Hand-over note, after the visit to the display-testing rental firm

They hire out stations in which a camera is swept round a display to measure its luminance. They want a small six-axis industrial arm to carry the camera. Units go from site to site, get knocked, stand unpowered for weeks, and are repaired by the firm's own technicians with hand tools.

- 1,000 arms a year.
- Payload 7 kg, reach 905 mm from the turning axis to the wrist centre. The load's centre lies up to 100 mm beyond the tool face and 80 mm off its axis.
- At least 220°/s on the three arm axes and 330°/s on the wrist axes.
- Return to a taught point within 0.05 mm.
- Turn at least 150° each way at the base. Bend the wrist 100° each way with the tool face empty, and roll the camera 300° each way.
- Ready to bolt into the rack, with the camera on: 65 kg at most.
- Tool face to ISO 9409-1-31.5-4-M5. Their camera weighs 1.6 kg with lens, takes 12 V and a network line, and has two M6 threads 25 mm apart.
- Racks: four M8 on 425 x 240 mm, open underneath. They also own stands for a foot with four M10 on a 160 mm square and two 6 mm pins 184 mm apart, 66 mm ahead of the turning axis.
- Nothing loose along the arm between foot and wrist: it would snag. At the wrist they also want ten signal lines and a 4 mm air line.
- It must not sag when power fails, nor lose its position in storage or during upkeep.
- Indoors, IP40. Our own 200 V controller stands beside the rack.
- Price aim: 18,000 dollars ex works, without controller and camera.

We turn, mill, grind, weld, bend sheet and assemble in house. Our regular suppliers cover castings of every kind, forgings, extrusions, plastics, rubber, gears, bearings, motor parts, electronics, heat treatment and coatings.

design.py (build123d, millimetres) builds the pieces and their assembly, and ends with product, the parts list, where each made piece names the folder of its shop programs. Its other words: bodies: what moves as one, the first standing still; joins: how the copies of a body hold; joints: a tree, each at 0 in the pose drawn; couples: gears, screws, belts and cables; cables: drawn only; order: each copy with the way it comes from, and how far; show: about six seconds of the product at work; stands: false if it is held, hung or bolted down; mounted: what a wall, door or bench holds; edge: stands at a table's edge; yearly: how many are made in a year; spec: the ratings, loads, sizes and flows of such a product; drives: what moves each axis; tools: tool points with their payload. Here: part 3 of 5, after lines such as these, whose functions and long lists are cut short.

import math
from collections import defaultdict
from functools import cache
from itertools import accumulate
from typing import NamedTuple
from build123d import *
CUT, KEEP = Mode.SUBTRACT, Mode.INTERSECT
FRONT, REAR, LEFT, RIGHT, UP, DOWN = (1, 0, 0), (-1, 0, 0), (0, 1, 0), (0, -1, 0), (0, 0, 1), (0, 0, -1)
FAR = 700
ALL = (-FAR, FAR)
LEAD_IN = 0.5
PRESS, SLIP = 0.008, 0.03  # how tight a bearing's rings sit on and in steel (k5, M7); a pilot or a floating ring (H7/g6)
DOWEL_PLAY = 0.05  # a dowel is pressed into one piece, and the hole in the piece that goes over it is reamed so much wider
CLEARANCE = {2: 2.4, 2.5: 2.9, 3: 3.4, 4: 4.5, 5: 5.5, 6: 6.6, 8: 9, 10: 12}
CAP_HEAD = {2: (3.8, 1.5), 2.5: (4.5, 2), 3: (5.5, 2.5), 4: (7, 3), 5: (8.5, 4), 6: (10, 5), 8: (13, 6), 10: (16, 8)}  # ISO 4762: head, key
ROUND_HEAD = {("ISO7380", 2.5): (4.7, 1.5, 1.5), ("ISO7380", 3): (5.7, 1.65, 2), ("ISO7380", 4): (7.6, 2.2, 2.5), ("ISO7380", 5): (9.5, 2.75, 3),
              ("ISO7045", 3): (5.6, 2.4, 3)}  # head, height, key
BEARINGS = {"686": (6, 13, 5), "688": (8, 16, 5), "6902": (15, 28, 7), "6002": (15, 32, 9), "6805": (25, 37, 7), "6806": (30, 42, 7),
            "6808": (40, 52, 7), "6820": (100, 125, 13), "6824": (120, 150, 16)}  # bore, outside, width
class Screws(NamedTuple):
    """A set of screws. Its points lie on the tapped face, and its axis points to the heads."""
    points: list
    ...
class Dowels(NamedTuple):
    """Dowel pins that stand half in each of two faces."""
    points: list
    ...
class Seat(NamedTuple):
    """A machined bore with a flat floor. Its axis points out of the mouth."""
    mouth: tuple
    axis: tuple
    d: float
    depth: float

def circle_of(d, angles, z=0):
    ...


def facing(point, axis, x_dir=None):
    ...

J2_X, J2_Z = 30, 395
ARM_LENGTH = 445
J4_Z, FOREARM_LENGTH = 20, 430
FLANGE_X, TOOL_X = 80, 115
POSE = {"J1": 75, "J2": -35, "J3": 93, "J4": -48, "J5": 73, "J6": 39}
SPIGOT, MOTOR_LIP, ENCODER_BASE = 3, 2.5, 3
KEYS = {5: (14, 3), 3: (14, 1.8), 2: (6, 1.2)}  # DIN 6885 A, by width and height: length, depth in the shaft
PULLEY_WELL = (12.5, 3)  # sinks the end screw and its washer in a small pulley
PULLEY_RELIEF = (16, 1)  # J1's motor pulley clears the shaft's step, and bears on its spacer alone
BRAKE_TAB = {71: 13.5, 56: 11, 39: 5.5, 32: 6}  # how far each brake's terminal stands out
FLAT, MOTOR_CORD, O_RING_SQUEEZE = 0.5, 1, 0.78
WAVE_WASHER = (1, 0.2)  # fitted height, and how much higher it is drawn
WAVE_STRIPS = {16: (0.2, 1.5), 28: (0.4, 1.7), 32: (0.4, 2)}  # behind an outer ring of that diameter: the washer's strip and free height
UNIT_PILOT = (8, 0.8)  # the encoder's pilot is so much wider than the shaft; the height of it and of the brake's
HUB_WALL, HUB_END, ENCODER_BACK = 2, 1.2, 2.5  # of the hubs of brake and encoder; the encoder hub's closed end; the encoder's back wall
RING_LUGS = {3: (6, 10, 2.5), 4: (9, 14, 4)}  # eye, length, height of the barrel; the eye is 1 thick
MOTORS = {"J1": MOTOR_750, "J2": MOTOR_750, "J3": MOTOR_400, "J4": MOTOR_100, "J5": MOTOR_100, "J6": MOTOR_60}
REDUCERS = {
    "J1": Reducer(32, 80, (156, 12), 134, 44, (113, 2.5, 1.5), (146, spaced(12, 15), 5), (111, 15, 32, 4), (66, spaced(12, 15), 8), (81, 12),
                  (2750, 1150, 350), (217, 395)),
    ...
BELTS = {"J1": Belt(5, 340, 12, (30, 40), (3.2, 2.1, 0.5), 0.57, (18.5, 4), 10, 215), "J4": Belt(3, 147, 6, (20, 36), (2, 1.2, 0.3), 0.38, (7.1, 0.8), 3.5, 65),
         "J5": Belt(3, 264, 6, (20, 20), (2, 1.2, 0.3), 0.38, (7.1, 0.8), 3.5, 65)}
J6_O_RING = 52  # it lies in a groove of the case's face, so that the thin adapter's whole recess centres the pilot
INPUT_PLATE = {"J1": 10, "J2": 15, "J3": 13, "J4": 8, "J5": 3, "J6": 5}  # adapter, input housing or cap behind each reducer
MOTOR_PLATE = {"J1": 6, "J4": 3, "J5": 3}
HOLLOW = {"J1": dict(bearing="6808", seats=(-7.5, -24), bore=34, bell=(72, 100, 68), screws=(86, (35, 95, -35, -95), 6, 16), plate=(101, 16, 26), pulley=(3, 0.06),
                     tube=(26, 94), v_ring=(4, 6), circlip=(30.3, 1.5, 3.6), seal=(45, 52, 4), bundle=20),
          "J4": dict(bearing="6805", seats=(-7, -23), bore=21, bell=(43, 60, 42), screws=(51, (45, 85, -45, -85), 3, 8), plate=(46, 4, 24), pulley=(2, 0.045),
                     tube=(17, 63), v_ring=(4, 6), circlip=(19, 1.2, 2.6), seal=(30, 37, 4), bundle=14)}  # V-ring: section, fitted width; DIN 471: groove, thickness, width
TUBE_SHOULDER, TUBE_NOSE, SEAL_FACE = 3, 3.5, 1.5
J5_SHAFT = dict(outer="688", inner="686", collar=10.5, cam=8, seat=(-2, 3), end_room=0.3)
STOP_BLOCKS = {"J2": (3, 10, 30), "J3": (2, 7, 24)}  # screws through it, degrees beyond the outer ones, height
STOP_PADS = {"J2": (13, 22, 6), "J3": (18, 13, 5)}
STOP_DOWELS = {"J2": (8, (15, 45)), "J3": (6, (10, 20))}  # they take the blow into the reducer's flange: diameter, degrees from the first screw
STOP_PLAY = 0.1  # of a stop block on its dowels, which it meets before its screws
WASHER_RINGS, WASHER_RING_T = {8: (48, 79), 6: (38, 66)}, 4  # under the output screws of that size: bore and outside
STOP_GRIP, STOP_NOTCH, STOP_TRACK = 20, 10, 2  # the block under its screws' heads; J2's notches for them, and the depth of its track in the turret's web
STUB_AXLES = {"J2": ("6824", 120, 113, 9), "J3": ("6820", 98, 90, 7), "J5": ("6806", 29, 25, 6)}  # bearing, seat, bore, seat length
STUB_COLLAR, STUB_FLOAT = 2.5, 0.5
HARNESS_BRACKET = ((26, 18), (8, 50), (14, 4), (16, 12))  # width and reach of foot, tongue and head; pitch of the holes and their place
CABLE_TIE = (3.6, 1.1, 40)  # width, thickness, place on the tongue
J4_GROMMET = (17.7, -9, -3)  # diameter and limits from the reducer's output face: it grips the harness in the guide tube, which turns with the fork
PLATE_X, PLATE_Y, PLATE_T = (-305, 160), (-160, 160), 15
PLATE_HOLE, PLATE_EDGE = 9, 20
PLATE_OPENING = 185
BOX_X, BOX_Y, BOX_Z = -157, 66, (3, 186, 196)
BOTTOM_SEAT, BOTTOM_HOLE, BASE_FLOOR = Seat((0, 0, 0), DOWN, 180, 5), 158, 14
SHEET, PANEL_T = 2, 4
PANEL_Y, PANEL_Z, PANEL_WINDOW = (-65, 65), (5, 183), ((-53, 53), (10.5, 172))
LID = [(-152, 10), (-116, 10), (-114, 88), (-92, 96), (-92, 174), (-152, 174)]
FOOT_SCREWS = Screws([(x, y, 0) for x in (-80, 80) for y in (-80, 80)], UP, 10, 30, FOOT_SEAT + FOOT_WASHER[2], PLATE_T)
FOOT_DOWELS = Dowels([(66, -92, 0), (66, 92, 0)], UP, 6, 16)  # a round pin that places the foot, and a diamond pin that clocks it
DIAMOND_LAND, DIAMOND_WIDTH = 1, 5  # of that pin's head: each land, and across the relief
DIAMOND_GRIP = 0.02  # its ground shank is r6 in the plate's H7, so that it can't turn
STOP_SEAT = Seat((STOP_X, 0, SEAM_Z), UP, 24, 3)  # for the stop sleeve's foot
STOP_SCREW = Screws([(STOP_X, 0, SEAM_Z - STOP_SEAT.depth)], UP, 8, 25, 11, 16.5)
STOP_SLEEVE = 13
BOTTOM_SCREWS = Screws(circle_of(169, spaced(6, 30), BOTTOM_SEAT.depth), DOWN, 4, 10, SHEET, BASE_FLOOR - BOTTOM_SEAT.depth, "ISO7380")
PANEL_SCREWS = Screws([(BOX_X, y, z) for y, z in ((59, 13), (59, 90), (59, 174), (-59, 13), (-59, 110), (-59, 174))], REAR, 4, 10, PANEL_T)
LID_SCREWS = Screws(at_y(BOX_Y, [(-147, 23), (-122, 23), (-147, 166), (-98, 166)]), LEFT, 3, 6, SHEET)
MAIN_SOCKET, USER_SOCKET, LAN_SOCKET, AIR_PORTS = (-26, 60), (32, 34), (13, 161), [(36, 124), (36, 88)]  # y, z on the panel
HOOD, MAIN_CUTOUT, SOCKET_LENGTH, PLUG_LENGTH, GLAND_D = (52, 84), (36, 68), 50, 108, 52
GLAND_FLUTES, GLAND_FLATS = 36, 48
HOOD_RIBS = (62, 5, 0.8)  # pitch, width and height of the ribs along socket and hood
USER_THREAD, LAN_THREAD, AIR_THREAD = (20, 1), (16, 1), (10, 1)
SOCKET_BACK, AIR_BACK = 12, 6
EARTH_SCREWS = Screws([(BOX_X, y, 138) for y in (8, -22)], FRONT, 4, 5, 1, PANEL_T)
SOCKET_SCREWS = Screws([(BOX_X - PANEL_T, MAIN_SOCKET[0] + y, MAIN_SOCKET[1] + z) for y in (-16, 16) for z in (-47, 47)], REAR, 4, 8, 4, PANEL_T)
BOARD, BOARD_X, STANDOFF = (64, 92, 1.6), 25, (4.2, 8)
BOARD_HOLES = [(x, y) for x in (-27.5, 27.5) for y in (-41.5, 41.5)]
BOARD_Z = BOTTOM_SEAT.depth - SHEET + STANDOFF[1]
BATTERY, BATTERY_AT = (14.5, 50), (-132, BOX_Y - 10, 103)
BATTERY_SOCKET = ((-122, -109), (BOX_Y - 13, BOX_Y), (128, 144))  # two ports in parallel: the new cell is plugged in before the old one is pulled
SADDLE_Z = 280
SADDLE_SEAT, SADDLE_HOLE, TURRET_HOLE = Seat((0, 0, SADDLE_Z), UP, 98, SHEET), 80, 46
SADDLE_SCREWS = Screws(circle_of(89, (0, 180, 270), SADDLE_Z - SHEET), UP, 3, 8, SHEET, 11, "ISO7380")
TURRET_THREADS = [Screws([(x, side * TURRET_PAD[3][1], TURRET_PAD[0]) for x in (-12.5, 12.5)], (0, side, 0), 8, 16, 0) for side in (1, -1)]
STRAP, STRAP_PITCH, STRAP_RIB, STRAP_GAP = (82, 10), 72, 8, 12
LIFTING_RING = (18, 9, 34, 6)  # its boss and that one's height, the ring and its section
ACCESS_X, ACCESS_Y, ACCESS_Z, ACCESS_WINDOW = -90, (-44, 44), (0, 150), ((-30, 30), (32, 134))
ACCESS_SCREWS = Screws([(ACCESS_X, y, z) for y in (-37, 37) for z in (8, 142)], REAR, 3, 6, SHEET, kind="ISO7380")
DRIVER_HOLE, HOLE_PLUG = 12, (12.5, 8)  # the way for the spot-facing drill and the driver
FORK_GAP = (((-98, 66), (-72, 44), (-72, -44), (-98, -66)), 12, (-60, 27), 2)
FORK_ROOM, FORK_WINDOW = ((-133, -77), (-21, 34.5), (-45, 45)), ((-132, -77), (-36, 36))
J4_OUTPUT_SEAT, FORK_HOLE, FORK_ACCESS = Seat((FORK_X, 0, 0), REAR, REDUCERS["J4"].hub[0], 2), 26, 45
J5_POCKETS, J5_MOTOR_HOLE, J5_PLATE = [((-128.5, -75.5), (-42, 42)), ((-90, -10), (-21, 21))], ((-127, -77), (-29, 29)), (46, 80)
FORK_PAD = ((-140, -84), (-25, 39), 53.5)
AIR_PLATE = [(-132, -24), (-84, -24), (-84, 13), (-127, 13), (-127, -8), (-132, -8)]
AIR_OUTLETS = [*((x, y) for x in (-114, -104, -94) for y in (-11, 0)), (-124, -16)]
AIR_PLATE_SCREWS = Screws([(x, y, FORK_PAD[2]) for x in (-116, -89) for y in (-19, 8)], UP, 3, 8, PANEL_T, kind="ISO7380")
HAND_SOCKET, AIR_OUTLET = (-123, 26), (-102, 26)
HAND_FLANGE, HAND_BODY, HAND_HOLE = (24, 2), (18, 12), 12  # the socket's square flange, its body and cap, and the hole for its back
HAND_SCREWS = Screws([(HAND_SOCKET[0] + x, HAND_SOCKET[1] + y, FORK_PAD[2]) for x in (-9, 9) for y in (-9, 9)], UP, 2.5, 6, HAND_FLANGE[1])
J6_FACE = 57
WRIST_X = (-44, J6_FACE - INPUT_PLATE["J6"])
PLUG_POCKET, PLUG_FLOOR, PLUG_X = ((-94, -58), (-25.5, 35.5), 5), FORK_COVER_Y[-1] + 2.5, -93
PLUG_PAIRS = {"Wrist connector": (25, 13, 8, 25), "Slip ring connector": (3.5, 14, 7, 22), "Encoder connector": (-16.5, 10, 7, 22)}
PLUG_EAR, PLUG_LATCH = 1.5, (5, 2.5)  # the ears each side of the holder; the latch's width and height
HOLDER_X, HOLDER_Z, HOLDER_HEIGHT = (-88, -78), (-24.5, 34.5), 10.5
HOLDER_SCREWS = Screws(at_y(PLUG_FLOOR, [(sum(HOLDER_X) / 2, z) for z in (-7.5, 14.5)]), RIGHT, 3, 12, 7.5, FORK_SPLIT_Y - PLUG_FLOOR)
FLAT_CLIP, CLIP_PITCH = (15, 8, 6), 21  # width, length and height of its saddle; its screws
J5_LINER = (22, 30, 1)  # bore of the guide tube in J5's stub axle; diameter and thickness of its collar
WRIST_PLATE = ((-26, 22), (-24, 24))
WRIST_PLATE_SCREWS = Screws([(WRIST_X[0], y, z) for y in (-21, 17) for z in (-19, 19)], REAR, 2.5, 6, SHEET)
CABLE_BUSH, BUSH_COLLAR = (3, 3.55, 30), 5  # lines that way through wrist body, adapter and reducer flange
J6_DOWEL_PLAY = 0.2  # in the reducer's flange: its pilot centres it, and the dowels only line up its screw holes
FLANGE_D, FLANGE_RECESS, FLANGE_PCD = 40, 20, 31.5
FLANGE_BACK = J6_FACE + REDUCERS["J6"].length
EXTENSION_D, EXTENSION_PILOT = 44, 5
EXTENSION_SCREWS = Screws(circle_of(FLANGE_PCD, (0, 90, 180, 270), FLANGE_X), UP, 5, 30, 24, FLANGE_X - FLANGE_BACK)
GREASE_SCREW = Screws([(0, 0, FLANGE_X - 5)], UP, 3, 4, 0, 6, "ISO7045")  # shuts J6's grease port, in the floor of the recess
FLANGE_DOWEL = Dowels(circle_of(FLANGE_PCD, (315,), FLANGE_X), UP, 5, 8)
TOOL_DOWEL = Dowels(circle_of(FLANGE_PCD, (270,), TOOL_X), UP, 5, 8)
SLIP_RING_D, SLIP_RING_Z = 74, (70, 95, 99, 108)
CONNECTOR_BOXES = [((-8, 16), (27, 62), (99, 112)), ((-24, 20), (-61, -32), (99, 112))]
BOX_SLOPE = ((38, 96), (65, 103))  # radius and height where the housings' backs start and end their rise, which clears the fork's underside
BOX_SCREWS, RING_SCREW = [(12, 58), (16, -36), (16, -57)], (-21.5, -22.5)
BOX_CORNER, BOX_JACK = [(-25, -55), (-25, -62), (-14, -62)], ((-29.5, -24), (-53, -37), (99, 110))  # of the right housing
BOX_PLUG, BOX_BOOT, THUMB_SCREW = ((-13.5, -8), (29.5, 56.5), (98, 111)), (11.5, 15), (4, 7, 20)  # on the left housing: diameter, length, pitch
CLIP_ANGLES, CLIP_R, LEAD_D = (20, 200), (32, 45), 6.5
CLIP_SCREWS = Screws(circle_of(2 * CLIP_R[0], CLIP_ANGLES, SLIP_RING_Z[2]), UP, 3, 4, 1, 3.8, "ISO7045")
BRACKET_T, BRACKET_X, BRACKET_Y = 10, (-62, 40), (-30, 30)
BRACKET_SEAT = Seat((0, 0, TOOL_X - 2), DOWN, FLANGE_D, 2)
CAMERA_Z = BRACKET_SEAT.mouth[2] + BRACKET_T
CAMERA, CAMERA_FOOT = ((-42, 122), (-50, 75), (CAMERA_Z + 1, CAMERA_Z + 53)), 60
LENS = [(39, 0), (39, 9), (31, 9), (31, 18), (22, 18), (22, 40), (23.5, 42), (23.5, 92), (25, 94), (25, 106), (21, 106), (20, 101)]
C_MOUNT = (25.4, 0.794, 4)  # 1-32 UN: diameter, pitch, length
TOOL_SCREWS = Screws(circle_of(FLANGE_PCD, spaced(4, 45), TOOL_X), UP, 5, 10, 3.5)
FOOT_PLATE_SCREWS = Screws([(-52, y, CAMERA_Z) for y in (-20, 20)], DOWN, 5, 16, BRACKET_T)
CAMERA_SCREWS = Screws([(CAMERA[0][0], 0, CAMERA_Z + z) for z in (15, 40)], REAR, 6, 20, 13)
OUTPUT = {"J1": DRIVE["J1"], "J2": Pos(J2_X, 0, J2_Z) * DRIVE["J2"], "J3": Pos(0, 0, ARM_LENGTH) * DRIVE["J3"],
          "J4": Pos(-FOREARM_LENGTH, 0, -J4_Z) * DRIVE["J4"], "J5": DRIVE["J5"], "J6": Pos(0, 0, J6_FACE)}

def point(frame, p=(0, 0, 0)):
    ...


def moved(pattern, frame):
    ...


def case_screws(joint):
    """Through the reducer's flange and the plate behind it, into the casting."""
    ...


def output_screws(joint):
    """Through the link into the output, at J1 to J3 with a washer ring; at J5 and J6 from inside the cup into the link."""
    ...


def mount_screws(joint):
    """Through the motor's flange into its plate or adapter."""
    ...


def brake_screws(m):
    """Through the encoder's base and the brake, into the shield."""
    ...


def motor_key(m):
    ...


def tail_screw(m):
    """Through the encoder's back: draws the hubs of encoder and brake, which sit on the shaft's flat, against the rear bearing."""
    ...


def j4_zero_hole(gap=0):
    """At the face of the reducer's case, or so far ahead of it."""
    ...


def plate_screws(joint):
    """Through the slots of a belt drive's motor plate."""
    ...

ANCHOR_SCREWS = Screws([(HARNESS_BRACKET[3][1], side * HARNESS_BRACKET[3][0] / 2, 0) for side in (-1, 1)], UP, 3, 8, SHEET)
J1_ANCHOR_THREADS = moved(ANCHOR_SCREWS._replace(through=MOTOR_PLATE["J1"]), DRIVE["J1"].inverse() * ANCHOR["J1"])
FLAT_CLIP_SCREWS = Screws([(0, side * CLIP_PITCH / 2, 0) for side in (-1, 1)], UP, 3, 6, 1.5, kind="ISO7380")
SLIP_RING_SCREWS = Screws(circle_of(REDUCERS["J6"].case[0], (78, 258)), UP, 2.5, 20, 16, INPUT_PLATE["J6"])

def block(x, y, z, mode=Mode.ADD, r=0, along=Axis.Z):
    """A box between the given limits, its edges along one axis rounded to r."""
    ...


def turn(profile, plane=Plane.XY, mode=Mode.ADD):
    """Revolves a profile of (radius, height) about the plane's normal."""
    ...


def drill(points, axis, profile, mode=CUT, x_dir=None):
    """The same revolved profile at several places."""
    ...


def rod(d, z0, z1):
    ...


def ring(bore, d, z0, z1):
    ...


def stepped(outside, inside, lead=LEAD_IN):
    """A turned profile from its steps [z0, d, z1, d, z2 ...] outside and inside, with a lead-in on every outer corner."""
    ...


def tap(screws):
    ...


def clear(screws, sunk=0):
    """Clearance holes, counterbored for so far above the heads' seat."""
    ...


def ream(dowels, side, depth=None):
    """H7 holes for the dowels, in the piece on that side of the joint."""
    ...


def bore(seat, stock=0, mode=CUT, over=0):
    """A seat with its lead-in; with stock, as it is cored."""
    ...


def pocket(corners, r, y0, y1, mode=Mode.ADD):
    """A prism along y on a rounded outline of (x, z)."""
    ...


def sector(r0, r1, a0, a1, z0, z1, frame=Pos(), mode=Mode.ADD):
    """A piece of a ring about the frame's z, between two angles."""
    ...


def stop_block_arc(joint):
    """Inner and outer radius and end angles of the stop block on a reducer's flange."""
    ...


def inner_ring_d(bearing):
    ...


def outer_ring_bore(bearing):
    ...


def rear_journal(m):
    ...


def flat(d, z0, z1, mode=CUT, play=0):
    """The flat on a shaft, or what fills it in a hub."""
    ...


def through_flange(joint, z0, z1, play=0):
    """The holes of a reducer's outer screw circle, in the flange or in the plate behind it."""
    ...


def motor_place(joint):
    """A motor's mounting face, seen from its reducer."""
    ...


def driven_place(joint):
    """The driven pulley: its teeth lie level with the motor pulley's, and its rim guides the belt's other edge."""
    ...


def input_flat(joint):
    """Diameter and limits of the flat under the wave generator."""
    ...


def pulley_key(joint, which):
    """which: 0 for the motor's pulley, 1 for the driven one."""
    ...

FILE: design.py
def pulley_profile(joint, which):
    """Each pulley bears on the inner ring of its shaft's bearing: by its neck, or on J1's motor through a spacer."""
    belt, hole, (well, sunk) = BELTS[joint], pulley_key(joint, which).d, PULLEY_WELL
    (length, rim), tip = belt.pulley, 2 * belt.tip_r(which)
    steps = [0, math.ceil(tip + belt.pitch), rim, tip, length]
    if not which and joint == "J1":
        return stepped(steps, [0, *PULLEY_RELIEF, hole, length], 0.3)
    if not which:
        return stepped([-belt.lift, inner_ring_d(MOTORS[joint].bearing), *steps], [-belt.lift, hole, length - sunk, well, length], 0.3)
    neck = point(driven_place(joint).inverse(), (0, 0, J5_SHAFT["seat"][0] if joint == "J5" else HOLLOW[joint]["seats"][1]))[2]
    if joint == "J5":
        return stepped([*steps, inner_ring_d(J5_SHAFT["outer"]), neck], [0, well, sunk, hole, neck], 0.3)
    return stepped([neck, hole + 5, *steps], [neck, hole - SLIP - HOLLOW[joint]["pulley"][1], length], 0.3)


def pulley_spacer_profile():
    m, top = MOTORS["J1"], BELTS["J1"].lift
    return stepped([m.front, inner_ring_d(m.bearing), top], [m.front, BEARINGS[m.bearing][0] + 0.1, top], 0.3)


def make_pulley_spacer():
    with BuildPart() as part:
        turn(pulley_spacer_profile())
    return part.part


def keyway(key):
    block((0, key.roof), (-(key.width + SLIP) / 2, (key.width + SLIP) / 2), ALL, CUT)


def tip_round(joint, which):
    """The centre of the round between a tooth's tip and the flank of the groove on +x."""
    (width, depth, edge), tip = BELTS[joint].groove, BELTS[joint].tip_r(which)
    r, root = tip - 0.9 * edge, tip - depth + width / 2
    x = (r ** 2 + root ** 2 - (width / 2 + edge) ** 2) / (2 * root)
    return Vector(x, math.sqrt(r ** 2 - x ** 2))


def make_pulley(joint, which):
    belt, centre = BELTS[joint], tip_round(joint, which)
    (length, rim), (width, depth, edge), tip = belt.pulley, belt.groove, belt.tip_r(which)
    with BuildPart() as part:
        turn(pulley_profile(joint, which))
        with BuildSketch(mode=Mode.PRIVATE) as groove:
            with BuildLine():
                root, mouth = Vector(tip - depth + width / 2, 0), centre + centre.normalized() * edge
                flank = centre + (root - centre).normalized() * edge
                for side in (1, -1):
                    RadiusArc((flank.X, side * flank.Y), (mouth.X, side * mouth.Y), -side * edge)
                ThreePointArc(flank, (tip - depth, 0), (flank.X, -flank.Y))
                Polyline(mouth, (tip + width, 0), (mouth.X, -mouth.Y))
            make_face()
        with BuildSketch(Plane.XY.offset(rim)):
            with PolarLocations(0, belt.teeth[which]):
                add(groove.sketch)
        extrude(amount=length - rim, mode=CUT)
        keyway(pulley_key(joint, which))
    return part.part


def v_ring_face(joint):
    """The height of the wave generator's face that the V-ring's lip runs on."""
    return REDUCERS[joint].gear[1] + SEAL_FACE


def guide_tube_profile(joint):
    """Goes in from inside the cup; its shoulder backs the V-ring, and a circlip holds it from outside."""
    h, r = HOLLOW[joint], REDUCERS[joint]
    (hole, length), (_, grip, d, _), back = h["tube"], r.hub, v_ring_face(joint) + h["v_ring"][1] - r.length
    return stepped([-length, d - 0.4, back, d + 2 * TUBE_SHOULDER, -grip, d + 0.08, TUBE_NOSE], [-length, hole, TUBE_NOSE])


def circlip_groove(joint):
    d, thick, _ = HOLLOW[joint]["circlip"]
    return d, 0, thick + 0.1


def make_guide_tube(joint):
    d, z0, z1 = circlip_groove(joint)
    with BuildPart() as part:
        turn(guide_tube_profile(joint))
        turn(ring(d, 2 * d, z0, z1), mode=CUT)
    return part.part


def j5_guide_tube_profile():
    """Pressed into the stub axle from outside: the leads slide on it, and touch no steel."""
    (hole, collar, thick), ((_, low, _), (_, _, high)) = J5_LINER, stub_axle_seats("J5")
    return stepped([low - thick, collar, low, STUB_AXLES["J5"][2] + 0.08, high + 0.5], [low - thick, hole, high + 0.5], 1)


def make_j5_guide_tube():
    with BuildPart() as part:
        turn(j5_guide_tube_profile())
    return part.part


def stub_axle_seats(joint):
    """The ground diameters with their limits: tight in the cheek, and free to float in the bearing."""
    bearing, seat, _, length = STUB_AXLES[joint]
    d, _, width = BEARINGS[bearing]
    return [(seat + (0.1 if seat > 50 else 0.05), -length, 0), (d - SLIP, STUB_COLLAR, STUB_COLLAR + STUB_FLOAT + width)]


def stub_axle_profile(joint, stock=0):
    (bearing, _, hole, _), ((seat, low, _), (journal, _, high)) = STUB_AXLES[joint], stub_axle_seats(joint)
    return stepped([low, seat + 2 * stock, 0, inner_ring_d(bearing), STUB_COLLAR, journal + 2 * stock, high], [low, hole, high])


def make_stub_axle(joint):
    with BuildPart() as part:
        turn(stub_axle_profile(joint))
    return part.part


def stop_sleeve_profile():
    return stepped([0, STOP_SEAT.d - 0.1, STOP_SEAT.depth - 0.2, STOP_SLEEVE, STOP_SCREW.grip], [0, STOP_SCREW.size + 0.5, STOP_SCREW.grip], 0.3)


def make_stop_sleeve():
    with BuildPart() as part:
        turn(stop_sleeve_profile())
    return part.part


def stop_block_screws(joint):
    """The first screws of the reducer's circle are longer, and hold the stop block too."""
    s = case_screws(joint)
    return s._replace(points=s.points[:STOP_BLOCKS[joint][0]], length=s.length + STOP_GRIP, grip=s.grip + STOP_GRIP)


def stop_block_dowels(joint):
    r, (d, angles) = REDUCERS[joint], STOP_DOWELS[joint]
    return Dowels(circle_of(sum(stop_block_arc(joint)[:2]), [r.case[1][0] + a for a in angles], r.flange[1]), UP, d, 2 * d)


def stop_block_head(joint):
    """Outer radius and limits of the part of the block that backs the pads; J3's overhangs the elbow's side."""
    (width, height, _), top = STOP_PADS[joint], REDUCERS[joint].flange[1] + STOP_BLOCKS[joint][2]
    return stop_block_arc(joint)[0] + width + 0.5, top - height, top


def make_stop_block(joint):
    (r0, r1, *ends), (reach, under, top), frame = stop_block_arc(joint), stop_block_head(joint), stop_block_place(joint).inverse()
    screws = moved(stop_block_screws(joint), frame)
    with BuildPart() as part:
        sector(r0, r1, *ends, REDUCERS[joint].flange[1], under, frame)
        sector(r0, reach, *ends, under, top, frame)
        clear(screws, top)
        if joint == "J2":
            with BuildSketch(Plane.XY.offset(top)):
                for x, y, _ in screws.points:
                    SlotCenterPoint((1.1 * x, 1.1 * y), (x, y), STOP_NOTCH)
            extrude(amount=STOP_GRIP - STOP_BLOCKS[joint][2], mode=CUT)
        ream(moved(stop_block_dowels(joint).wider(STOP_PLAY), frame), 1)
    return part.part


def stop_block_place(joint):
    return Rot(0, 0, sum(stop_block_arc(joint)[2:]) / 2 - 90)


def holder_notches():
    """Limits in y and z of the notch over each plug pair."""
    return [((PLUG_FLOOR - high, PLUG_FLOOR), (z - wide / 2, z + wide / 2)) for z, wide, high, _ in PLUG_PAIRS.values()]


def make_connector_holder():
    """A comb that holds the plugs' fixed halves down between their ears, and keeps them apart"""
    with BuildPart() as part:
        block(HOLDER_X, (PLUG_FLOOR - HOLDER_HEIGHT, PLUG_FLOOR), HOLDER_Z, r=1, along=Axis.Y)
        for notch in holder_notches():
            block(ALL, *notch, CUT)
        clear(HOLDER_SCREWS, HOLDER_HEIGHT)
    return part.part


# ================================================================ flange and camera bracket
def tool_flange_profile():
    end = FLANGE_BACK - 2
    return stepped([end, REDUCERS["J6"].hub[2] - SLIP, FLANGE_BACK, FLANGE_D - SLIP, FLANGE_X], [end, 0, FLANGE_X - 5, FLANGE_RECESS, FLANGE_X], 0.3)


def make_tool_flange():
    with BuildPart() as part:
        turn(tool_flange_profile())
        tap(EXTENSION_SCREWS)
        tap(GREASE_SCREW)
        tap(moved(output_screws("J6"), OUTPUT["J6"]))
        ream(FLANGE_DOWEL, -1, 5)
    return part.part


def extension_screws():
    """Three of the flange's four threads are used: the tool's pin hole lies over the fourth."""
    return EXTENSION_SCREWS._replace(points=EXTENSION_SCREWS.points[:3])


def flange_extension_profile():
    end = FLANGE_X - 4
    return stepped([end, FLANGE_RECESS - SLIP, FLANGE_X, EXTENSION_D, TOOL_X - EXTENSION_PILOT, FLANGE_D - SLIP, TOOL_X], [end, 12, TOOL_X - 3, FLANGE_RECESS, TOOL_X], 0.3)


def make_flange_extension():
    screws = extension_screws()
    with BuildPart() as part:
        turn(flange_extension_profile())
        clear(screws, TOOL_X - FLANGE_X)
        with BuildSketch(Plane.XY.offset(TOOL_X)):
            with PolarLocations(FLANGE_PCD / 2 + 5, 3, angular_range=270):
                SlotCenterToCenter(10, screws.counterbore)
        extrude(amount=-EXTENSION_PILOT, mode=CUT)
        tap(TOOL_SCREWS)
        ream(FLANGE_DOWEL.wider(DOWEL_PLAY), 1)
        ream(TOOL_DOWEL, -1, 5)
    return part.part


def make_camera_plate():
    with BuildPart() as part:
        block(BRACKET_X, BRACKET_Y, (BRACKET_SEAT.mouth[2], CAMERA_Z), r=3)
        bore(BRACKET_SEAT)
        clear(TOOL_SCREWS, BRACKET_T)
        clear(FOOT_PLATE_SCREWS)
        ream(TOOL_DOWEL.wider(DOWEL_PLAY), 1, BRACKET_T)
    return part.part


def make_camera_foot():
    with BuildPart() as part:
        block((BRACKET_X[0], CAMERA[0][0]), BRACKET_Y, (CAMERA_Z, CAMERA_Z + CAMERA_FOOT), r=3, along=Axis.X)
        tap(FOOT_PLATE_SCREWS)
        clear(CAMERA_SCREWS, 10)
    return part.part


# ================================================================ plates
def rack_holes():
    return [(x, y, 0) for x in (PLATE_X[0] + PLATE_EDGE, PLATE_X[1] - PLATE_EDGE) for y in (PLATE_Y[0] + 2 * PLATE_EDGE, PLATE_Y[1] - 2 * PLATE_EDGE)]


def make_mounting_plate():
    with BuildPart() as part:
        block(PLATE_X, PLATE_Y, (-PLATE_T, 0), r=3)
        turn(rod(PLATE_OPENING, -PLATE_T, 0), mode=CUT)
        drill(rack_holes(), UP, rod(PLATE_HOLE, -PLATE_T, 0))
        tap(FOOT_SCREWS)
        ream(FOOT_DOWELS, -1)
    return part.part


def board_screws():
    return Screws([(BOARD_X + x, y, BOARD_Z) for x, y in BOARD_HOLES], UP, 3, 6, BOARD[2], kind="ISO7045")


def make_bottom_cover():
    with BuildPart() as part:
        turn(rod(BOTTOM_SEAT.d - 1, BOTTOM_SEAT.depth - SHEET, BOTTOM_SEAT.depth))
        clear(BOTTOM_SCREWS)
        drill(board_screws().points, UP, rod(STANDOFF[0], -STANDOFF[1], 0))
    return part.part


def make_side_lid():
    with BuildPart() as part:
        pocket(LID, 4, BOX_Y, BOX_Y + SHEET)
        clear(LID_SCREWS)
    return part.part


def panel_threads():
    return [(USER_SOCKET, USER_THREAD), (LAN_SOCKET, LAN_THREAD), *((at, AIR_THREAD) for at in AIR_PORTS)]


def make_connector_panel():
    (y, z), (wide, high) = MAIN_SOCKET, MAIN_CUTOUT
    with BuildPart() as part:
        block((BOX_X - PANEL_T, BOX_X), PANEL_Y, PANEL_Z, r=4, along=Axis.X)
        block(ALL, (y - wide / 2, y + wide / 2), (z - high / 2, z + high / 2), CUT, 3, Axis.X)
        clear(PANEL_SCREWS)
        tap(SOCKET_SCREWS)
        tap(EARTH_SCREWS)
        for at, (d, _) in panel_threads():
            drill([(BOX_X, *at)], REAR, rod(d, 0, PANEL_T))
    return part.part


def make_saddle_plate():
    with BuildPart() as part:
        turn(rod(SADDLE_SEAT.d - 1, SADDLE_Z - SHEET, SADDLE_Z))
        clear(SADDLE_SCREWS)
    return part.part


def make_access_plate():
    with BuildPart() as part:
        block((ACCESS_X - SHEET, ACCESS_X), ACCESS_Y, ACCESS_Z, r=6, along=Axis.X)
        clear(ACCESS_SCREWS)
    return part.part


def make_wrist_plate():
    with BuildPart() as part:
        block((WRIST_X[0] - SHEET, WRIST_X[0]), *WRIST_PLATE, r=4, along=Axis.X)
        clear(WRIST_PLATE_SCREWS)
    return part.part


def air_plugs():
    """The valves are an option and aren't fitted, so their six outlets and their exhaust are plugged."""
    return Screws([(x, y, FORK_PAD[2] + PANEL_T) for x, y in AIR_OUTLETS], UP, 5, 5, 5 - PANEL_T, PANEL_T, "ISO4026")


def make_air_plate():
    with BuildPart() as part:
        with BuildSketch(Plane.XY.offset(FORK_PAD[2])):
            Polygon(*AIR_PLATE, align=None)
            fillet(vertices(), 2)
        extrude(amount=PANEL_T)
        clear(AIR_PLATE_SCREWS)
        tap(air_plugs())
    return part.part


def make_washer_ring(joint):
    """Spreads the load of the output screws over the casting"""
    screws = output_screws(joint)
    hole, d = WASHER_RINGS[screws.size]
    with BuildPart() as part:
        with BuildSketch():
            Circle(d / 2)
            Circle(hole / 2, mode=CUT)
            with Locations(*[p[:2] for p in screws.points]):
                Circle(CLEARANCE[screws.size] / 2, mode=CUT)
        extrude(amount=WASHER_RING_T)
    return part.part


def make_harness_strap():
    with BuildPart() as part:
        with BuildSketch():
            SlotOverall(*STRAP)
            with GridLocations(STRAP_PITCH, 0, 2, 1):
                Circle(CLEARANCE[3] / 2, mode=CUT)
        extrude(amount=SHEET)
    return part.part


def make_harness_bracket():
    """A foot with a tongue bent up from it; the tongue's head keeps the cable tie on"""
    (wide, reach), (narrow, height), (head, head_t), _ = HARNESS_BRACKET
    with BuildPart() as part:
        with BuildSketch(Plane.XZ) as side:
            Polygon((0, 0), (reach, 0), (reach, SHEET), (SHEET, SHEET), (SHEET, height), (0, height), align=None)
            fillet(side.vertices().sort_by_distance((SHEET, SHEET, 0))[0], SHEET)
            fillet(side.vertices().sort_by_distance((0, 0, 0))[0], 2 * SHEET)
        extrude(amount=narrow / 2, both=True)
        block((3 * SHEET, reach), (-wide / 2, wide / 2), (0, SHEET), r=1.5)
        block((0, SHEET), (-head / 2, head / 2), (height - head_t, height), r=1.5, along=Axis.X)
        clear(ANCHOR_SCREWS)
    return part.part


def make_motor_plate(joint):
    """Carries a belt drive's motor; its slots set the belt's tension"""
    m, screws, centres = MOTORS[joint], plate_screws(joint), BELTS[joint].centres
    with BuildPart() as part:
        with BuildSketch(Plane.XY.offset(screws.points[0][2])):
            if joint == "J5":
                with Locations((-centres, 0)):
                    RectangleRounded(*J5_PLATE, 6)
            else:
                width, corner, gap = HOLLOW[joint]["plate"]
                Circle(HOLLOW[joint]["bell"][1] / 2 + 2)
                with Locations((corner, 0)):
                    RectangleRounded(centres + width / 2 + corner, width, corner, align=(Align.MAX, Align.CENTER))
                with Locations((width / 2, 0)):
                    SlotCenterToCenter(width, gap, mode=CUT)
            with Locations((-centres, 0)):
                Circle(m.pilot_d / 2 + 0.1, mode=CUT)
            with Locations(*[p[:2] for p in screws.points]):
                SlotCenterToCenter(2 * BELTS[joint].take_up, CLEARANCE[screws.size], mode=CUT)
        extrude(amount=-MOTOR_PLATE[joint])
        tap(moved(mount_screws(joint), motor_place(joint)))
        if joint == "J1":
            tap(J1_ANCHOR_THREADS)
    return part.part


def make_junction_board():
    with BuildPart() as part:
        with BuildSketch():
            RectangleRounded(*BOARD[:2], 3)
            with Locations(*BOARD_HOLES):
                Circle(1.6, mode=CUT)
        extrude(amount=BOARD[2])
    return part.part

# ================================================================ bought parts
def make_screw(kind, size, length):
    r, tip = size / 2, 0.12 * size
    if kind == "ISO4026":
        height, key, head = 0, size / 2, []
    elif kind == "ISO4762":
        (d, key), height = CAP_HEAD[size], size
        head = [(d / 2, 0), (d / 2, 0.9 * size), (d / 2 - 0.1 * size, size)]
    else:
        d, height, key = ROUND_HEAD[kind, size]
        head = [(d / 2, 0), (d / 2, 0.25 * height), (0.42 * d, 0.68 * height), (0.3 * d, height)]
    with BuildPart() as part:
        turn([(0, -length), (r - tip, -length), (r, tip - length), (r, 0), *head, (0, height)])
        with BuildSketch(Plane.XY.offset(height)):
            if kind == "ISO7045":
                Rectangle(key, 0.7)
                Rectangle(0.7, key)
            else:
                RegularPolygon(key / 2, 6, major_radius=False)
        extrude(amount=-0.55 * (height or 0.7 * size), mode=CUT)
    return part.part


def make_dowel(d, length):
    with BuildPart() as part:
        turn(stepped([0, d, length], None, d / 10))
    return part.part


def make_diamond_pin():
    """Its lands face along x, across the line to the round pin"""
    d, length, half = FOOT_DOWELS.d, FOOT_DOWELS.length, DIAMOND_WIDTH / 2
    tip = math.sqrt((d - SLIP) ** 2 - DIAMOND_LAND ** 2) * half / (DIAMOND_WIDTH - DIAMOND_LAND)
    with BuildPart() as part:
        turn(stepped([0, d + DIAMOND_GRIP, length / 2, d - SLIP, length], None))
        with BuildSketch(Plane.XY.offset(length / 2)):
            Circle(d)
            Polygon((tip, 0), (0, half), (-tip, 0), (0, -half), align=None, mode=CUT)
        extrude(amount=length / 2, mode=CUT)
    return part.part


def make_ring(hole, d, height):
    with BuildPart() as part:
        turn(ring(hole, d, 0, height))
    return part.part


def ball_track(bearing, play, mode):
    d, outside, width = BEARINGS[bearing]
    with Locations((0, 0, width / 2)):
        Torus((d + outside) / 4, 0.14 * (outside - d) - play, mode=mode)


def make_inner_ring(bearing):
    d, _, width = BEARINGS[bearing]
    with BuildPart() as part:
        turn(stepped([0, inner_ring_d(bearing), width], [0, d, width], 0.3))
        ball_track(bearing, 0, CUT)
    return part.part


def make_outer_ring(bearing):
    """With its balls and seals as one body"""
    _, outside, width = BEARINGS[bearing]
    lip = outer_ring_bore(bearing) - 0.5
    with BuildPart() as part:
        turn(stepped([0, outside, width], [0, lip, 0.4, inner_ring_d(bearing) + 0.1, width - 0.4, lip, width], 0.3))
        ball_track(bearing, 0.05, Mode.ADD)
    return part.part


def make_o_ring(d, cord):
    with BuildPart() as part:
        Torus((d + cord) / 2, cord / 2)
    return part.part


def make_shaft_seal(shaft, outside, width):
    hole, d = shaft / 2, outside / 2 + 0.1
    t = (d - hole) / 4
    with BuildPart() as part:
        turn([(hole + 0.7 * t, 0), (d, 0), (d, width), (d - t, width), (d - t, t), (hole + 1.4 * t, t), (hole + t, 0.9 * width), (hole - 0.1, 0.7 * width)])
    return part.part


def make_wave_washer(bearing):
    """Three waves, drawn a little into the shield and the outer ring that it presses apart."""
    (height, more), outside = WAVE_WASHER, BEARINGS[bearing][1]
    strip, r0, r1 = WAVE_STRIPS[outside][0], outer_ring_bore(bearing) / 2 - 0.5, outside / 2 - 0.15
    with BuildPart() as part:
        for start in (0, 180):
            for angle in range(start, start + 181, 15):
                with BuildSketch(Plane.XZ.rotated((0, 0, angle))):
                    with Locations(((r0 + r1) / 2, (height + (height + more - strip) * math.sin(math.radians(3 * angle))) / 2)):
                        Rectangle(r1 - r0, strip)
            loft(ruled=True)
    return part.part


def make_v_ring(joint):
    """Stretched onto the guide tube; its lip keeps the grease out of the hollow shaft."""
    (section, width), r = HOLLOW[joint]["v_ring"], REDUCERS[joint].hub[2] / 2 - 0.4
    with BuildPart() as part:
        turn([(r, 0.4 * width), (r + section - 0.4, -0.3), (r + section, 0.3), (r + 1.2, width / 2), (r + section, width / 2), (r + section, width), (r, width)])
    return part.part


def make_circlip(groove, thick, width, inside=False):
    d = groove - 2 * width * inside
    with BuildPart() as part:
        sector(d / 2, d / 2 + width, 10, 350, 0, thick)
        drill(circle_of(d + width, (20, 340)), UP, rod(width / 2, 0, thick))
    return part.part


def make_stop_pad(joint):
    width, height, thick = STOP_PADS[joint]
    with BuildPart() as part:
        block((-width / 2, width / 2), (-height / 2, height / 2), (0, thick), r=1)
    return part.part


def make_blanking_plug():
    """Its lips grip the fork's wall from both sides."""
    wall = FORK_GAP[0][1][0] - FORK_ROOM[0][1]
    with BuildPart() as part:
        turn(stepped([-1.2, FORK_ACCESS + 3, 0, FORK_ACCESS + 0.6, wall, FORK_ACCESS + 4, wall + 1.5], [-1.2, FORK_ACCESS - 6, wall - 1, 0, wall + 1.5], 0.4))
    return part.part


def make_hole_plug():
    d, length = HOLE_PLUG
    with BuildPart() as part:
        turn([(0, 0), *(p for k in range(4) for p in ((DRIVER_HOLE / 2 - 0.3, k * length / 4), (d / 2, (k + 1) * length / 4))), (0, length)])
    return part.part


def make_lifting_ring():
    """Folded up against the turret."""
    boss, height, d, section = LIFTING_RING
    with BuildPart() as part:
        turn(stepped([-TURRET_THREADS[0].length, TURRET_THREADS[0].size, 0, boss, height], None, 1))
        with Locations((0, -boss / 3, height / 2)):
            Torus((d - section) / 2, section / 2)
        with BuildSketch(Plane.XY.offset(height)):
            RegularPolygon(3, 6, major_radius=False)
        extrude(amount=-4, mode=CUT)
    return part.part


def make_key(width):
    with BuildPart() as part:
        with BuildSketch():
            SlotOverall(KEYS[width][0], width + 3 * PRESS)  # h9 in a P9 keyway
        extrude(amount=width)
    return part.part


def make_stator(m):
    """Twelve wound teeth between two winding heads, and the socket for phases, earth and brake."""
    (d, length, _), top, gap, (r, z, width) = m.stator, -m.wall - 2, m.rotor[0] + 1, m.socket
    head = length / 6
    with BuildPart() as part:
        turn(stepped([top - length, d - 3, top - length + head, d - 2 * SLIP, top], [top - length, gap + 2, top - length + head, gap, top - head, gap + 2, top], 0.3))
        with BuildSketch(Plane.XY.offset(top)):
            with PolarLocations(gap / 2, 12, 15):
                Rectangle(0.6 * (d - gap), d / 40)
        extrude(amount=-length, mode=CUT)
        block((d / 2 - 3, 2 * r - m.body_d / 2), (-width / 2, width / 2), (z - 3.5, z + 3.5))
    return part.part


def make_rotor(m):
    (d, hole, _), length = m.rotor, m.stator[1]
    top = -m.wall - 2 - length / 6
    with BuildPart() as part:
        with BuildSketch(Plane.XY.offset(top)):
            Circle(d / 2)
            Circle(hole / 2, mode=CUT)
            with PolarLocations(d / 2, 10, 18):
                Rectangle(d / 10, d / 30, mode=CUT)
        extrude(amount=-2 * length / 3)
    return part.part


def friction_disc_d(m):
    return m.brake[2] - 2 * m.screw


def make_brake(m):
    """Coil, springs, armature and end plate as one body round the friction disc"""
    (d, length, *_), shaft, width = m.brake, m.tail_d, m.socket[2]
    hole, top = shaft + 2 * HUB_WALL + 1, length + UNIT_PILOT[1]
    with BuildPart() as part:
        turn(stepped([0, d, length, outer_ring_bore(m.bearing) - SLIP, top], [0, shaft + UNIT_PILOT[0], 1, hole, 3, friction_disc_d(m) + 1, 6, hole, top], 0.3))
        block((d / 2 - 2, d / 2 + BRAKE_TAB[d]), (-width / 2, -width / 8), (length / 2, length - 3))
        drill([(x, y, 0) for x, y, _ in brake_screws(m).points], UP, rod(CLEARANCE[m.screw], 0, length))
    return part.part


def make_brake_disc(m):
    """The hub, and the friction disc that floats on it, as one body"""
    shaft, top = m.tail_d, rear_journal(m)[0] - m.brake_end
    hub = shaft + 2 * HUB_WALL
    with BuildPart() as part:
        turn(stepped([0, hub, 3.1, friction_disc_d(m), 5.9, hub, top], [0, shaft, top], 0))
        flat(shaft, 0, m.brake[1] - LEAD_IN, Mode.ADD, SLIP)
    return part.part


def make_encoder(m):
    (d, length, _), shaft, (wider, top) = m.encoder, m.tail_d, UNIT_PILOT
    with BuildPart() as part:
        turn(stepped([-length, d - 2, -ENCODER_BASE, m.brake[0] if m.large else d, 0, shaft + wider - SLIP, top],
                     [-length, tail_screw(m).counterbore, ENCODER_BACK - length, d - 14, -ENCODER_BASE, shaft + 2 * HUB_WALL + 1, top], 0.3))
        block((d / 2 - 3, d / 2 + 3), (-6, 6), (-length, -length / 2))
        clear(moved(brake_screws(m), Pos(0, 0, -m.brake_end)), length)
    return part.part


def make_encoder_disc(m):
    shaft, screw = m.tail_d, tail_screw(m)
    hub, end = shaft + 2 * HUB_WALL, screw.points[0][2] - screw.grip - m.brake_end
    with BuildPart() as part:
        turn(stepped([end, hub, -ENCODER_BASE - 1.5, m.encoder[0] - 15, -ENCODER_BASE - 0.3, hub, 0], [end, CLEARANCE[screw.size], end + HUB_END, shaft, 0], 0))
        flat(shaft, end + HUB_END, 0, Mode.ADD, SLIP)
    return part.part


def roller_track(r, play):
    """The V of the crossed-roller bearing between a reducer's output and its case."""
    d, thick, _, proud = r.hub
    middle, half = r.length - (thick + max(proud, 0)) / 2, (thick - max(proud, 0)) / 3
    return [(d / 2 + play, middle - half), (d / 2 + half + play, middle), (d / 2 + play, middle + half)]


def make_reducer_case(joint):
    """Circular spline and the output bearing's outer ring."""
    r = REDUCERS[joint]
    (flange, thick), (pilot, height, cord), (gear, width), (hub, hub_t, _, proud) = r.flange, r.pilot, r.gear, r.hub
    top, under = r.length - proud, r.length - hub_t - 0.3
    with BuildPart() as part:
        turn([(gear / 2 + 0.9, -height), ((pilot - SLIP) / 2, -height), ((pilot - SLIP) / 2, 0), (flange / 2 - SLIP, 0), (flange / 2 - SLIP, thick), (r.body_d / 2, thick),
              (r.body_d / 2, top - LEAD_IN), (r.body_d / 2 - LEAD_IN, top), (hub / 2 + 0.05, top), *roller_track(r, 0.05)[::-1], (hub / 2 + 0.05, under),
              (gear / 2 + 1.6, under), (gear / 2 + 1.6, width), (gear / 2 + 0.9, width)])
        through_flange(joint, 0, thick, J6_DOWEL_PLAY)
        if joint in STOP_DOWELS:
            ream(stop_block_dowels(joint), -1)
        if joint == "J4":
            ream(j4_zero_hole(), -1)
        if joint == "J6":
            drill(SLIP_RING_SCREWS.points, UP, rod(CLEARANCE[SLIP_RING_SCREWS.size], 0, thick))
            turn(ring(J6_O_RING, J6_O_RING + 2.8 * cord, 0, O_RING_SQUEEZE * cord), mode=CUT)
    return part.part


def make_flexspline(joint):
    """The flexible cup and the output bearing's inner ring."""
    r, screws = REDUCERS[joint], output_screws(joint)
    gear, (hub, thick, hole, _) = r.gear[0] / 2, r.hub
    floor = r.length - thick
    with BuildPart() as part:
        turn([(gear + 0.05, 0.5), (gear + 0.8, 0.5), (gear + 0.8, floor), (hub / 2 - SLIP, floor), *roller_track(r, -SLIP), (hub / 2 - SLIP, r.length - LEAD_IN),
              (hub / 2 - LEAD_IN, r.length), (hole / 2, r.length), (hole / 2, floor), (gear + 0.05, floor)])
        if screws.axis == UP:
            tap(screws)
        else:
            clear(screws)
        if joint == "J5":
            _, outside, width = BEARINGS[J5_SHAFT["inner"]]
            bore(Seat((0, 0, floor), DOWN, outside + SLIP, width + J5_SHAFT["end_room"]))
    return part.part


def make_wave_generator(joint):
    """The cam with its thin bearing, drawn round"""
    m, (gear, width) = MOTORS[joint], REDUCERS[joint].gear
    if joint in BELTS:
        d, start, top = input_flat(joint)
        low = start - (1 if joint == "J5" else 1.5)
    else:
        d, low = m.nose[1], m.nose[0] - INPUT_PLATE[joint]
        start, top = low + 1, low + m.nose[2] + 0.5
    with BuildPart() as part:
        turn(ring(0.76 * gear, gear, 0.5, width))
        turn(ring(d, 0.8 * gear, max(low, width / 3), width - 0.3))
        turn(ring(d, d + (12 if m.large else 6), low, top - 0.5 * (joint == "J5")))
        if joint in HOLLOW:
            turn([(d / 2, top), (d / 2 + 5, top), (d / 2 + 5, top + SEAL_FACE), (HOLLOW[joint]["bore"] / 2, top + SEAL_FACE),
                  (HOLLOW[joint]["bore"] / 2, top + 0.2), (d / 2, top + 0.2)])
        if joint in ("J2", "J3"):
            keyway(motor_key(m))
        else:
            flat(d, start + 0.3, top - 0.5, Mode.ADD, SLIP)
    return part.part


def make_belt(joint):
    """The belt's back, on the pulleys' tips; its teeth are left off"""
    belt = BELTS[joint]
    lean = math.degrees(math.asin((belt.tip_r(1) - belt.tip_r(0)) / belt.centres))
    with BuildPart() as part:
        with BuildSketch():
            for rise, mode in ((2 * belt.cord + 0.4, Mode.ADD), (0, CUT)):
                small, large = (belt.tip_r(k) + rise for k in (0, 1))
                a, b = (Vector(x, 0) + Vector(0, r).rotate(Axis.Z, lean) for x, r in ((-belt.centres, small), (0, large)))
                with BuildLine():
                    Line(a, b)
                    ThreePointArc(b, (large, 0), (b.X, -b.Y))
                    Line((b.X, -b.Y), (a.X, -a.Y))
                    ThreePointArc((a.X, -a.Y), (-belt.centres - small, 0), a)
                make_face(mode=mode)
        extrude(amount=belt.width / 2, both=True)
    return part.part


def hood_ribs(wide, z0, z1):
    pitch, width, height = HOOD_RIBS
    for x in (-pitch / 2, pitch / 2):
        block((x - width / 2, x + width / 2), (-wide / 2 - height, wide / 2 + height), (z0, z1))


def make_main_socket():
    (wide, high), (cut_wide, cut_high) = HOOD, MAIN_CUTOUT
    with BuildPart() as part:
        block((-high / 2 - 10, high / 2 + 10), (-wide / 2, wide / 2), (0, SOCKET_SCREWS.grip), r=5)
        block((-high / 2, high / 2), (1 - wide / 2, wide / 2 - 1), (0, SOCKET_LENGTH), r=6)
        hood_ribs(wide - 2, 0, SOCKET_LENGTH)
        block((0.5 - cut_high / 2, cut_high / 2 - 0.5), (0.5 - cut_wide / 2, cut_wide / 2 - 0.5), (-SOCKET_BACK, 0), r=3)
        block((-cut_high / 2, cut_high / 2), (-cut_wide / 2, cut_wide / 2), (SOCKET_LENGTH - 18, FAR), CUT, 4)
        clear(moved(SOCKET_SCREWS, on_panel(MAIN_SOCKET).inverse()))
    return part.part


def make_main_plug():
    """The metal hood with its gland, and its lever latched over the socket."""
    (wide, high), (cut_wide, cut_high), z = HOOD, MAIN_CUTOUT, SOCKET_LENGTH
    with BuildPart() as part:
        block((-cut_high / 2, cut_high / 2), (-cut_wide / 2, cut_wide / 2), (z - 16, z), r=4)
        block((-high / 2, high / 2), (-wide / 2, wide / 2), (z, z + 32), r=7)
        hood_ribs(wide, z, z + 32)
        for level, size in ((z + 32, (high + 11, wide + 1)), (z + 45, (high + 11, wide + 1)), (z + 65, (50, 46)), (z + 85, (50, 46))):
            with BuildSketch(Plane.XY.offset(level)):
                RectangleRounded(*size, 6)
        loft(ruled=True)
        turn(stepped([z + 84, 42, z + 88, GLAND_D, z + PLUG_LENGTH], None, 2))
        with BuildSketch(Plane.XY.offset(z + 88)):  # the gland nut's flutes and spanner flats
            with PolarLocations(GLAND_D / 2, GLAND_FLUTES, 180 / GLAND_FLUTES):
                Circle(1)
            with PolarLocations(GLAND_D / 2, 2, 90):
                Rectangle(GLAND_D - GLAND_FLATS, GLAND_D)
        extrude(amount=PLUG_LENGTH, mode=CUT)
        with BuildSketch(Plane.YZ):
            Polygon((-12, z - 14), (12, z - 14), (46, z + 17), (46, z + 24), (-12, z + 24),
                    (-12, z + 8), (6, z + 8), (6, z - 2), (-12, z - 2), align=None)
            fillet(vertices(), 3)
        lever = extrude(amount=high / 2 + 3, both=True, mode=Mode.PRIVATE)
        add(lever - Solid.make_box(high, 100, 100, Plane((-high / 2, -62, 0))))
        for side in (FRONT, REAR):
            drill([(0, 0, z - 8), (0, 0, z + 14)], side, rod(8, high / 2 + 2, high / 2 + 7), Mode.ADD)
    return part.part


def make_round_socket(thread, back, d, length, passage=0):
    """A socket or air fitting that screws into a wall: thread, hexagon, body and cap."""
    with BuildPart() as part:
        with BuildSketch():
            RegularPolygon(d / 2 + 1, 6)
            Circle(thread[0] / 2 - 1, mode=CUT)
        extrude(amount=3)
        turn(stepped([-back, thread[0], 0, d - 3, length * 0.6, d, length], [-back, passage, length - 2, d / 2, length], 0.8))
    return part.part


def make_hand_socket():
    (side, thick), (d, height), seat = HAND_FLANGE, HAND_BODY, facing((*HAND_SOCKET, FORK_PAD[2]), UP)
    with BuildPart() as part:
        with BuildSketch(seat):
            RectangleRounded(side, side, 3)
        extrude(amount=thick)
        turn(stepped([-SOCKET_BACK, HAND_HOLE - 0.4, 0, d - 3, height / 2, d, height], None), seat)
        clear(HAND_SCREWS)
    return part.part


def make_earth_lug(size):
    eye, length, barrel = RING_LUGS[size]
    with BuildPart() as part:
        turn(ring(size + 0.3, eye, 0, 1))
        block((-length, 0.5 - eye / 2), (-barrel / 2, barrel / 2), (0, 1))
        block((-length, -length / 2), (-barrel / 2, barrel / 2), (0, barrel))
    return part.part


def make_harness_pad(first):
    """Foam as thick as the strap's gap, drawn as the cables squeeze it."""
    steps = [(s + side * (HARNESS[name] + CABLE_GAP) / 2, HARNESS[name] - STRAP_GAP) for name, s in ribbon(first).items() for side in (-1, 1)]
    with BuildPart() as part:
        for (x0, z), (x1, _) in zip(steps[::2], steps[1::2]):
            block((x0, x1), (-STRAP_RIB / 2, STRAP_RIB / 2), (z, 0))
    return part.part


def make_cable_tie(joint):
    """Drawn tight round the harness and the bracket's tongue."""
    (width, thick, _), half, r = CABLE_TIE, HARNESS_BRACKET[1][0] / 2, HOLLOW[joint]["bundle"] / 2
    touch = Vector(-r, 0) + Vector(r, 0).rotate(Axis.Z, math.degrees(math.atan2(half, r + SHEET) + math.acos(r / math.hypot(half, r + SHEET))))
    with BuildPart() as part:
        with BuildSketch() as loop:
            with BuildLine():
                Polyline(touch, (SHEET, half), (SHEET, -half), (touch.X, -touch.Y))
                ThreePointArc(touch, (-2 * r, 0), (touch.X, -touch.Y))
            inside = make_face()
            offset(amount=thick)
            add(inside, mode=CUT)
        extrude(loop.sketch, width)
        block((SHEET + thick / 2, SHEET + 5), (-2.5, 2.5), (-0.7, width + 0.7))
    return part.part


def make_j4_grommet():
    """A rubber insert with a hole for each line; the slits by which they go in are left off"""
    d, z0, z1 = J4_GROMMET
    with BuildPart() as part:
        turn(stepped([z0, d, z1], None))
        for name, (p, q) in j4_bundle().items():
            drill([(q, -p, 0)], UP, rod(HARNESS[name], z0, z1))
    return part.part


def make_cable_bush():
    """Its collar is shut in between the J6 reducer's flange and the slip ring."""
    hole, d, length = CABLE_BUSH
    collar = SLIP_RING_Z[0] - J6_FACE - REDUCERS["J6"].flange[1]
    with BuildPart() as part:
        turn(stepped([0, d, length - collar, BUSH_COLLAR, length], [0, hole, length], 0))
    return part.part


def make_plug_pair(name):
    """A plug in its receptacle, with the receptacle's ears and the plug's latch, as one body"""
    (z, wide, high, length), (latch, rise), (x0, x1) = PLUG_PAIRS[name], PLUG_LATCH, HOLDER_X
    top, half = PLUG_FLOOR - high, wide / 2
    with BuildPart() as part:
        block((PLUG_X, PLUG_X + length), (top, PLUG_FLOOR), (z - half, z + half))
        for ear in ((x0 - PLUG_EAR, x0), (x1, x1 + PLUG_EAR)):
            block(ear, (top + 1, PLUG_FLOOR - 1), (z - half - PLUG_EAR, z + half + PLUG_EAR))
        block((x1 + 1, PLUG_X + length - 0.5), (top - rise, top + 1), (z - latch / 2, z + latch / 2), r=1)
    return part.part


def make_flat_clip():
    """A saddle with its rubber lining, as one body, drawn as the leads squeeze it"""
    wide, length, high = FLAT_CLIP
    with BuildPart() as part:
        with BuildSketch():
            SlotCenterToCenter(CLIP_PITCH, length, rotation=90)
        extrude(amount=FLAT_CLIP_SCREWS.grip)
        block((-length / 2, length / 2), (-wide / 2, wide / 2), (0, high), r=1, along=Axis.X)
        for name, d in WRIST_LEADS.items():
            drill([in_clip(name)], FRONT, rod(d, -length, length))
        clear(FLAT_CLIP_SCREWS)
    return part.part


def make_battery():
    with BuildPart() as part:
        turn(stepped([0, BATTERY[0], BATTERY[1]], None))
    return part.part


def make_battery_clip():
    (d, length), reach = BATTERY, BOX_Y - BATTERY_AT[1]
    with BuildPart() as part:
        block((-d / 2 - 1.5, d / 2 + 1.5), (-2.5, reach), (length / 4, 3 * length / 4))
        turn(rod(d, 0, length), mode=CUT)
    return part.part


def battery_ports():
    (x0, x1), _, (z, _) = BATTERY_SOCKET
    return [(x0 + (x1 - x0) * k / 4, BATTERY_AT[1], z) for k in (1, 3)]


def make_battery_socket():
    """The cell's plug is in the first port; the second is free."""
    x, y, z = battery_ports()[1]
    with BuildPart() as part:
        block(*BATTERY_SOCKET)
        block((x - 2.5, x + 2.5), (y - 2, y + 2), (z, z + 6), CUT)
    return part.part


def make_slip_ring_stator():
    low, high, *_ = SLIP_RING_Z
    screws = moved(SLIP_RING_SCREWS, OUTPUT["J6"])
    with BuildPart() as part:
        turn(stepped([low, SLIP_RING_D - 8, low + 14, SLIP_RING_D, high], [low, REDUCERS["J6"].body_d + 0.2, low + 3, EXTENSION_D + 6.2, high], 1))
        drill(screws.points, UP, rod(5.5, REDUCERS["J6"].flange[1], low - J6_FACE + 2), Mode.ADD)
        clear(screws, high - low)
    return part.part


def rotor_set_screw():
    return Screws(circle_of(EXTENSION_D + 9, (315,), sum(SLIP_RING_Z[2:]) / 2 - 2), circle_of(2, (315,))[0], 4, 4, -0.5, 4.5, "ISO4026")


def sunk_heads(points):
    """The cross-head screws that close a bought housing, each in its well."""
    d, height, key = ROUND_HEAD["ISO7045", 3]
    drill(points, UP, [(d / 2, -height), (d / 2 + 0.6, -height), (d / 2 + 0.6, 0), (d / 3, 0), (d / 2, -height / 3)])
    for x, y, z in points:
        for a, b in ((key / 2, key / 8), (key / 8, key / 2)):
            block((x - a, x + a), (y - b, y + b), (z - height / 2, z), CUT)


def make_slip_ring_rotor():
    """The turning half of the connector flange, with its two connector housings, a jack on the right one and a plug screwed to the left one."""
    _, high, face, top = SLIP_RING_Z
    (x, _), y, z = BOX_PLUG[0], sum(BOX_PLUG[1]) / 2, sum(BOX_PLUG[2]) / 2
    (boot, length), (thumb, reach, pitch), (root, tip) = BOX_BOOT, THUMB_SCREW, BOX_SLOPE
    with BuildPart() as part:
        turn(stepped([FLANGE_X, EXTENSION_D + 6, high + 0.2, SLIP_RING_D, face, EXTENSION_D + 9, top], [FLANGE_X, EXTENSION_D + 0.1, top]))
        for box in CONNECTOR_BOXES:
            block(*box[:2], (root[1], box[2][1]), r=2)
        with BuildSketch(Plane.XY.offset(high)):
            Polygon(*BOX_CORNER, align=None)
        extrude(amount=FAR, dir=UP, mode=CUT)
        for box in (BOX_JACK, BOX_PLUG):
            block(*box, r=1.5, along=Axis.X)
        turn([root, (root[0], high), (tip[0], high), tip], mode=CUT)
        drill([(x, y, z)], REAR, rod(boot, 0, length), Mode.ADD)
        drill([(x - length + 2 * k, y, z) for k in range(1, 5)], REAR, ring(boot - 2, boot + 1, 0, 0.8))
        drill([(x, y + side * pitch / 2, z) for side in (-1, 1)], REAR, rod(thumb, 0, reach), Mode.ADD)
        sunk_heads([(*RING_SCREW, face), *((*at, CONNECTOR_BOXES[0][2][1]) for at in BOX_SCREWS)])
        drill(moved(SLIP_RING_SCREWS, Rot(0, 0, -POSE["J6"])).points, UP, rod(5.5, high, top))
        drill(CLIP_SCREWS.points, UP, rod(CLIP_SCREWS.size, high - face, 0))
        tap(rotor_set_screw())
    return part.part


def make_lead_clip():
    reach, r = CLIP_R[1] - CLIP_R[0], LEAD_D / 2
    with BuildPart() as part:
        block((-4, reach), (-4.5, 4.5), (0, CLIP_SCREWS.grip))
        turn(ring(LEAD_D, LEAD_D + 2.2, -4.5, 4.5), facing((reach, 0, r + 1.2), LEFT))
        turn(rod(CLEARANCE[3], 0, 2), mode=CUT)
    return part.part


def make_camera():
    x, y, z = CAMERA
    with BuildPart() as part:
        block(x, y, z, r=3)
        chamfer(part.edges().group_by(Axis.Z)[-1], 1)
        tap(CAMERA_SCREWS)
        turn(rod(C_MOUNT[0], z[1] - 2 * C_MOUNT[2], z[1]), mode=CUT)
        for side, wall in zip((RIGHT, LEFT), y):
            drill([(x[0] + 22, wall, z[1] - 18), (x[0] + 68, wall, z[1] - 18)], side, rod(5, -4, 0))
    return part.part


def make_lens():
    d, _, length = C_MOUNT
    with BuildPart() as part:
        turn([(0, -length), (d / 2, -length), (d / 2, 0), *LENS, (0, LENS[-1][1] + 2)], Plane.XY.offset(CAMERA[2][1]))
    return part.part


def on_panel(at):
    return facing((BOX_X - PANEL_T, *at), REAR).location * Rot(0, 0, 180)


BASE = Pos(0, 0, PLATE_T) * Rot(0, 0, 180)
TURRET = BASE * Rot(0, 0, POSE["J1"])
ARM = TURRET * Pos(J2_X, 0, J2_Z) * Rot(0, POSE["J2"], 0)
FOREARM = ARM * Pos(0, 0, ARM_LENGTH) * Rot(0, POSE["J3"] - 90, 0)
FORK = FOREARM * Pos(FOREARM_LENGTH, 0, J4_Z) * Rot(POSE["J4"], 0, 0)
WRIST = FORK * Rot(0, POSE["J5"], 0)
NOSE = WRIST * facing((0, 0, 0), FRONT).location
FLANGE = NOSE * Rot(0, 0, POSE["J6"])
FRAME = {"base": BASE, "turret": TURRET, "upper arm": ARM, "forearm": FOREARM, "fork": FORK, "wrist": WRIST, "flange": FLANGE}
AXES = {"J1": ("base", "turret", UP), "J2": ("turret", "upper arm", LEFT), "J3": ("upper arm", "forearm", LEFT),
        "J4": ("forearm", "fork", FRONT), "J5": ("fork", "wrist", LEFT), "J6": ("wrist", "flange", UP)}
CARRIER = {"J1": "base", "J2": "upper arm", "J3": "forearm", "J4": "forearm", "J5": "fork", "J6": "wrist"}  # the link that holds motor and reducer case
DRIVEN = {"J1": "turret", "J2": "turret", "J3": "upper arm", "J4": "fork", "J5": "wrist", "J6": "flange"}  # the link on the reducer's output
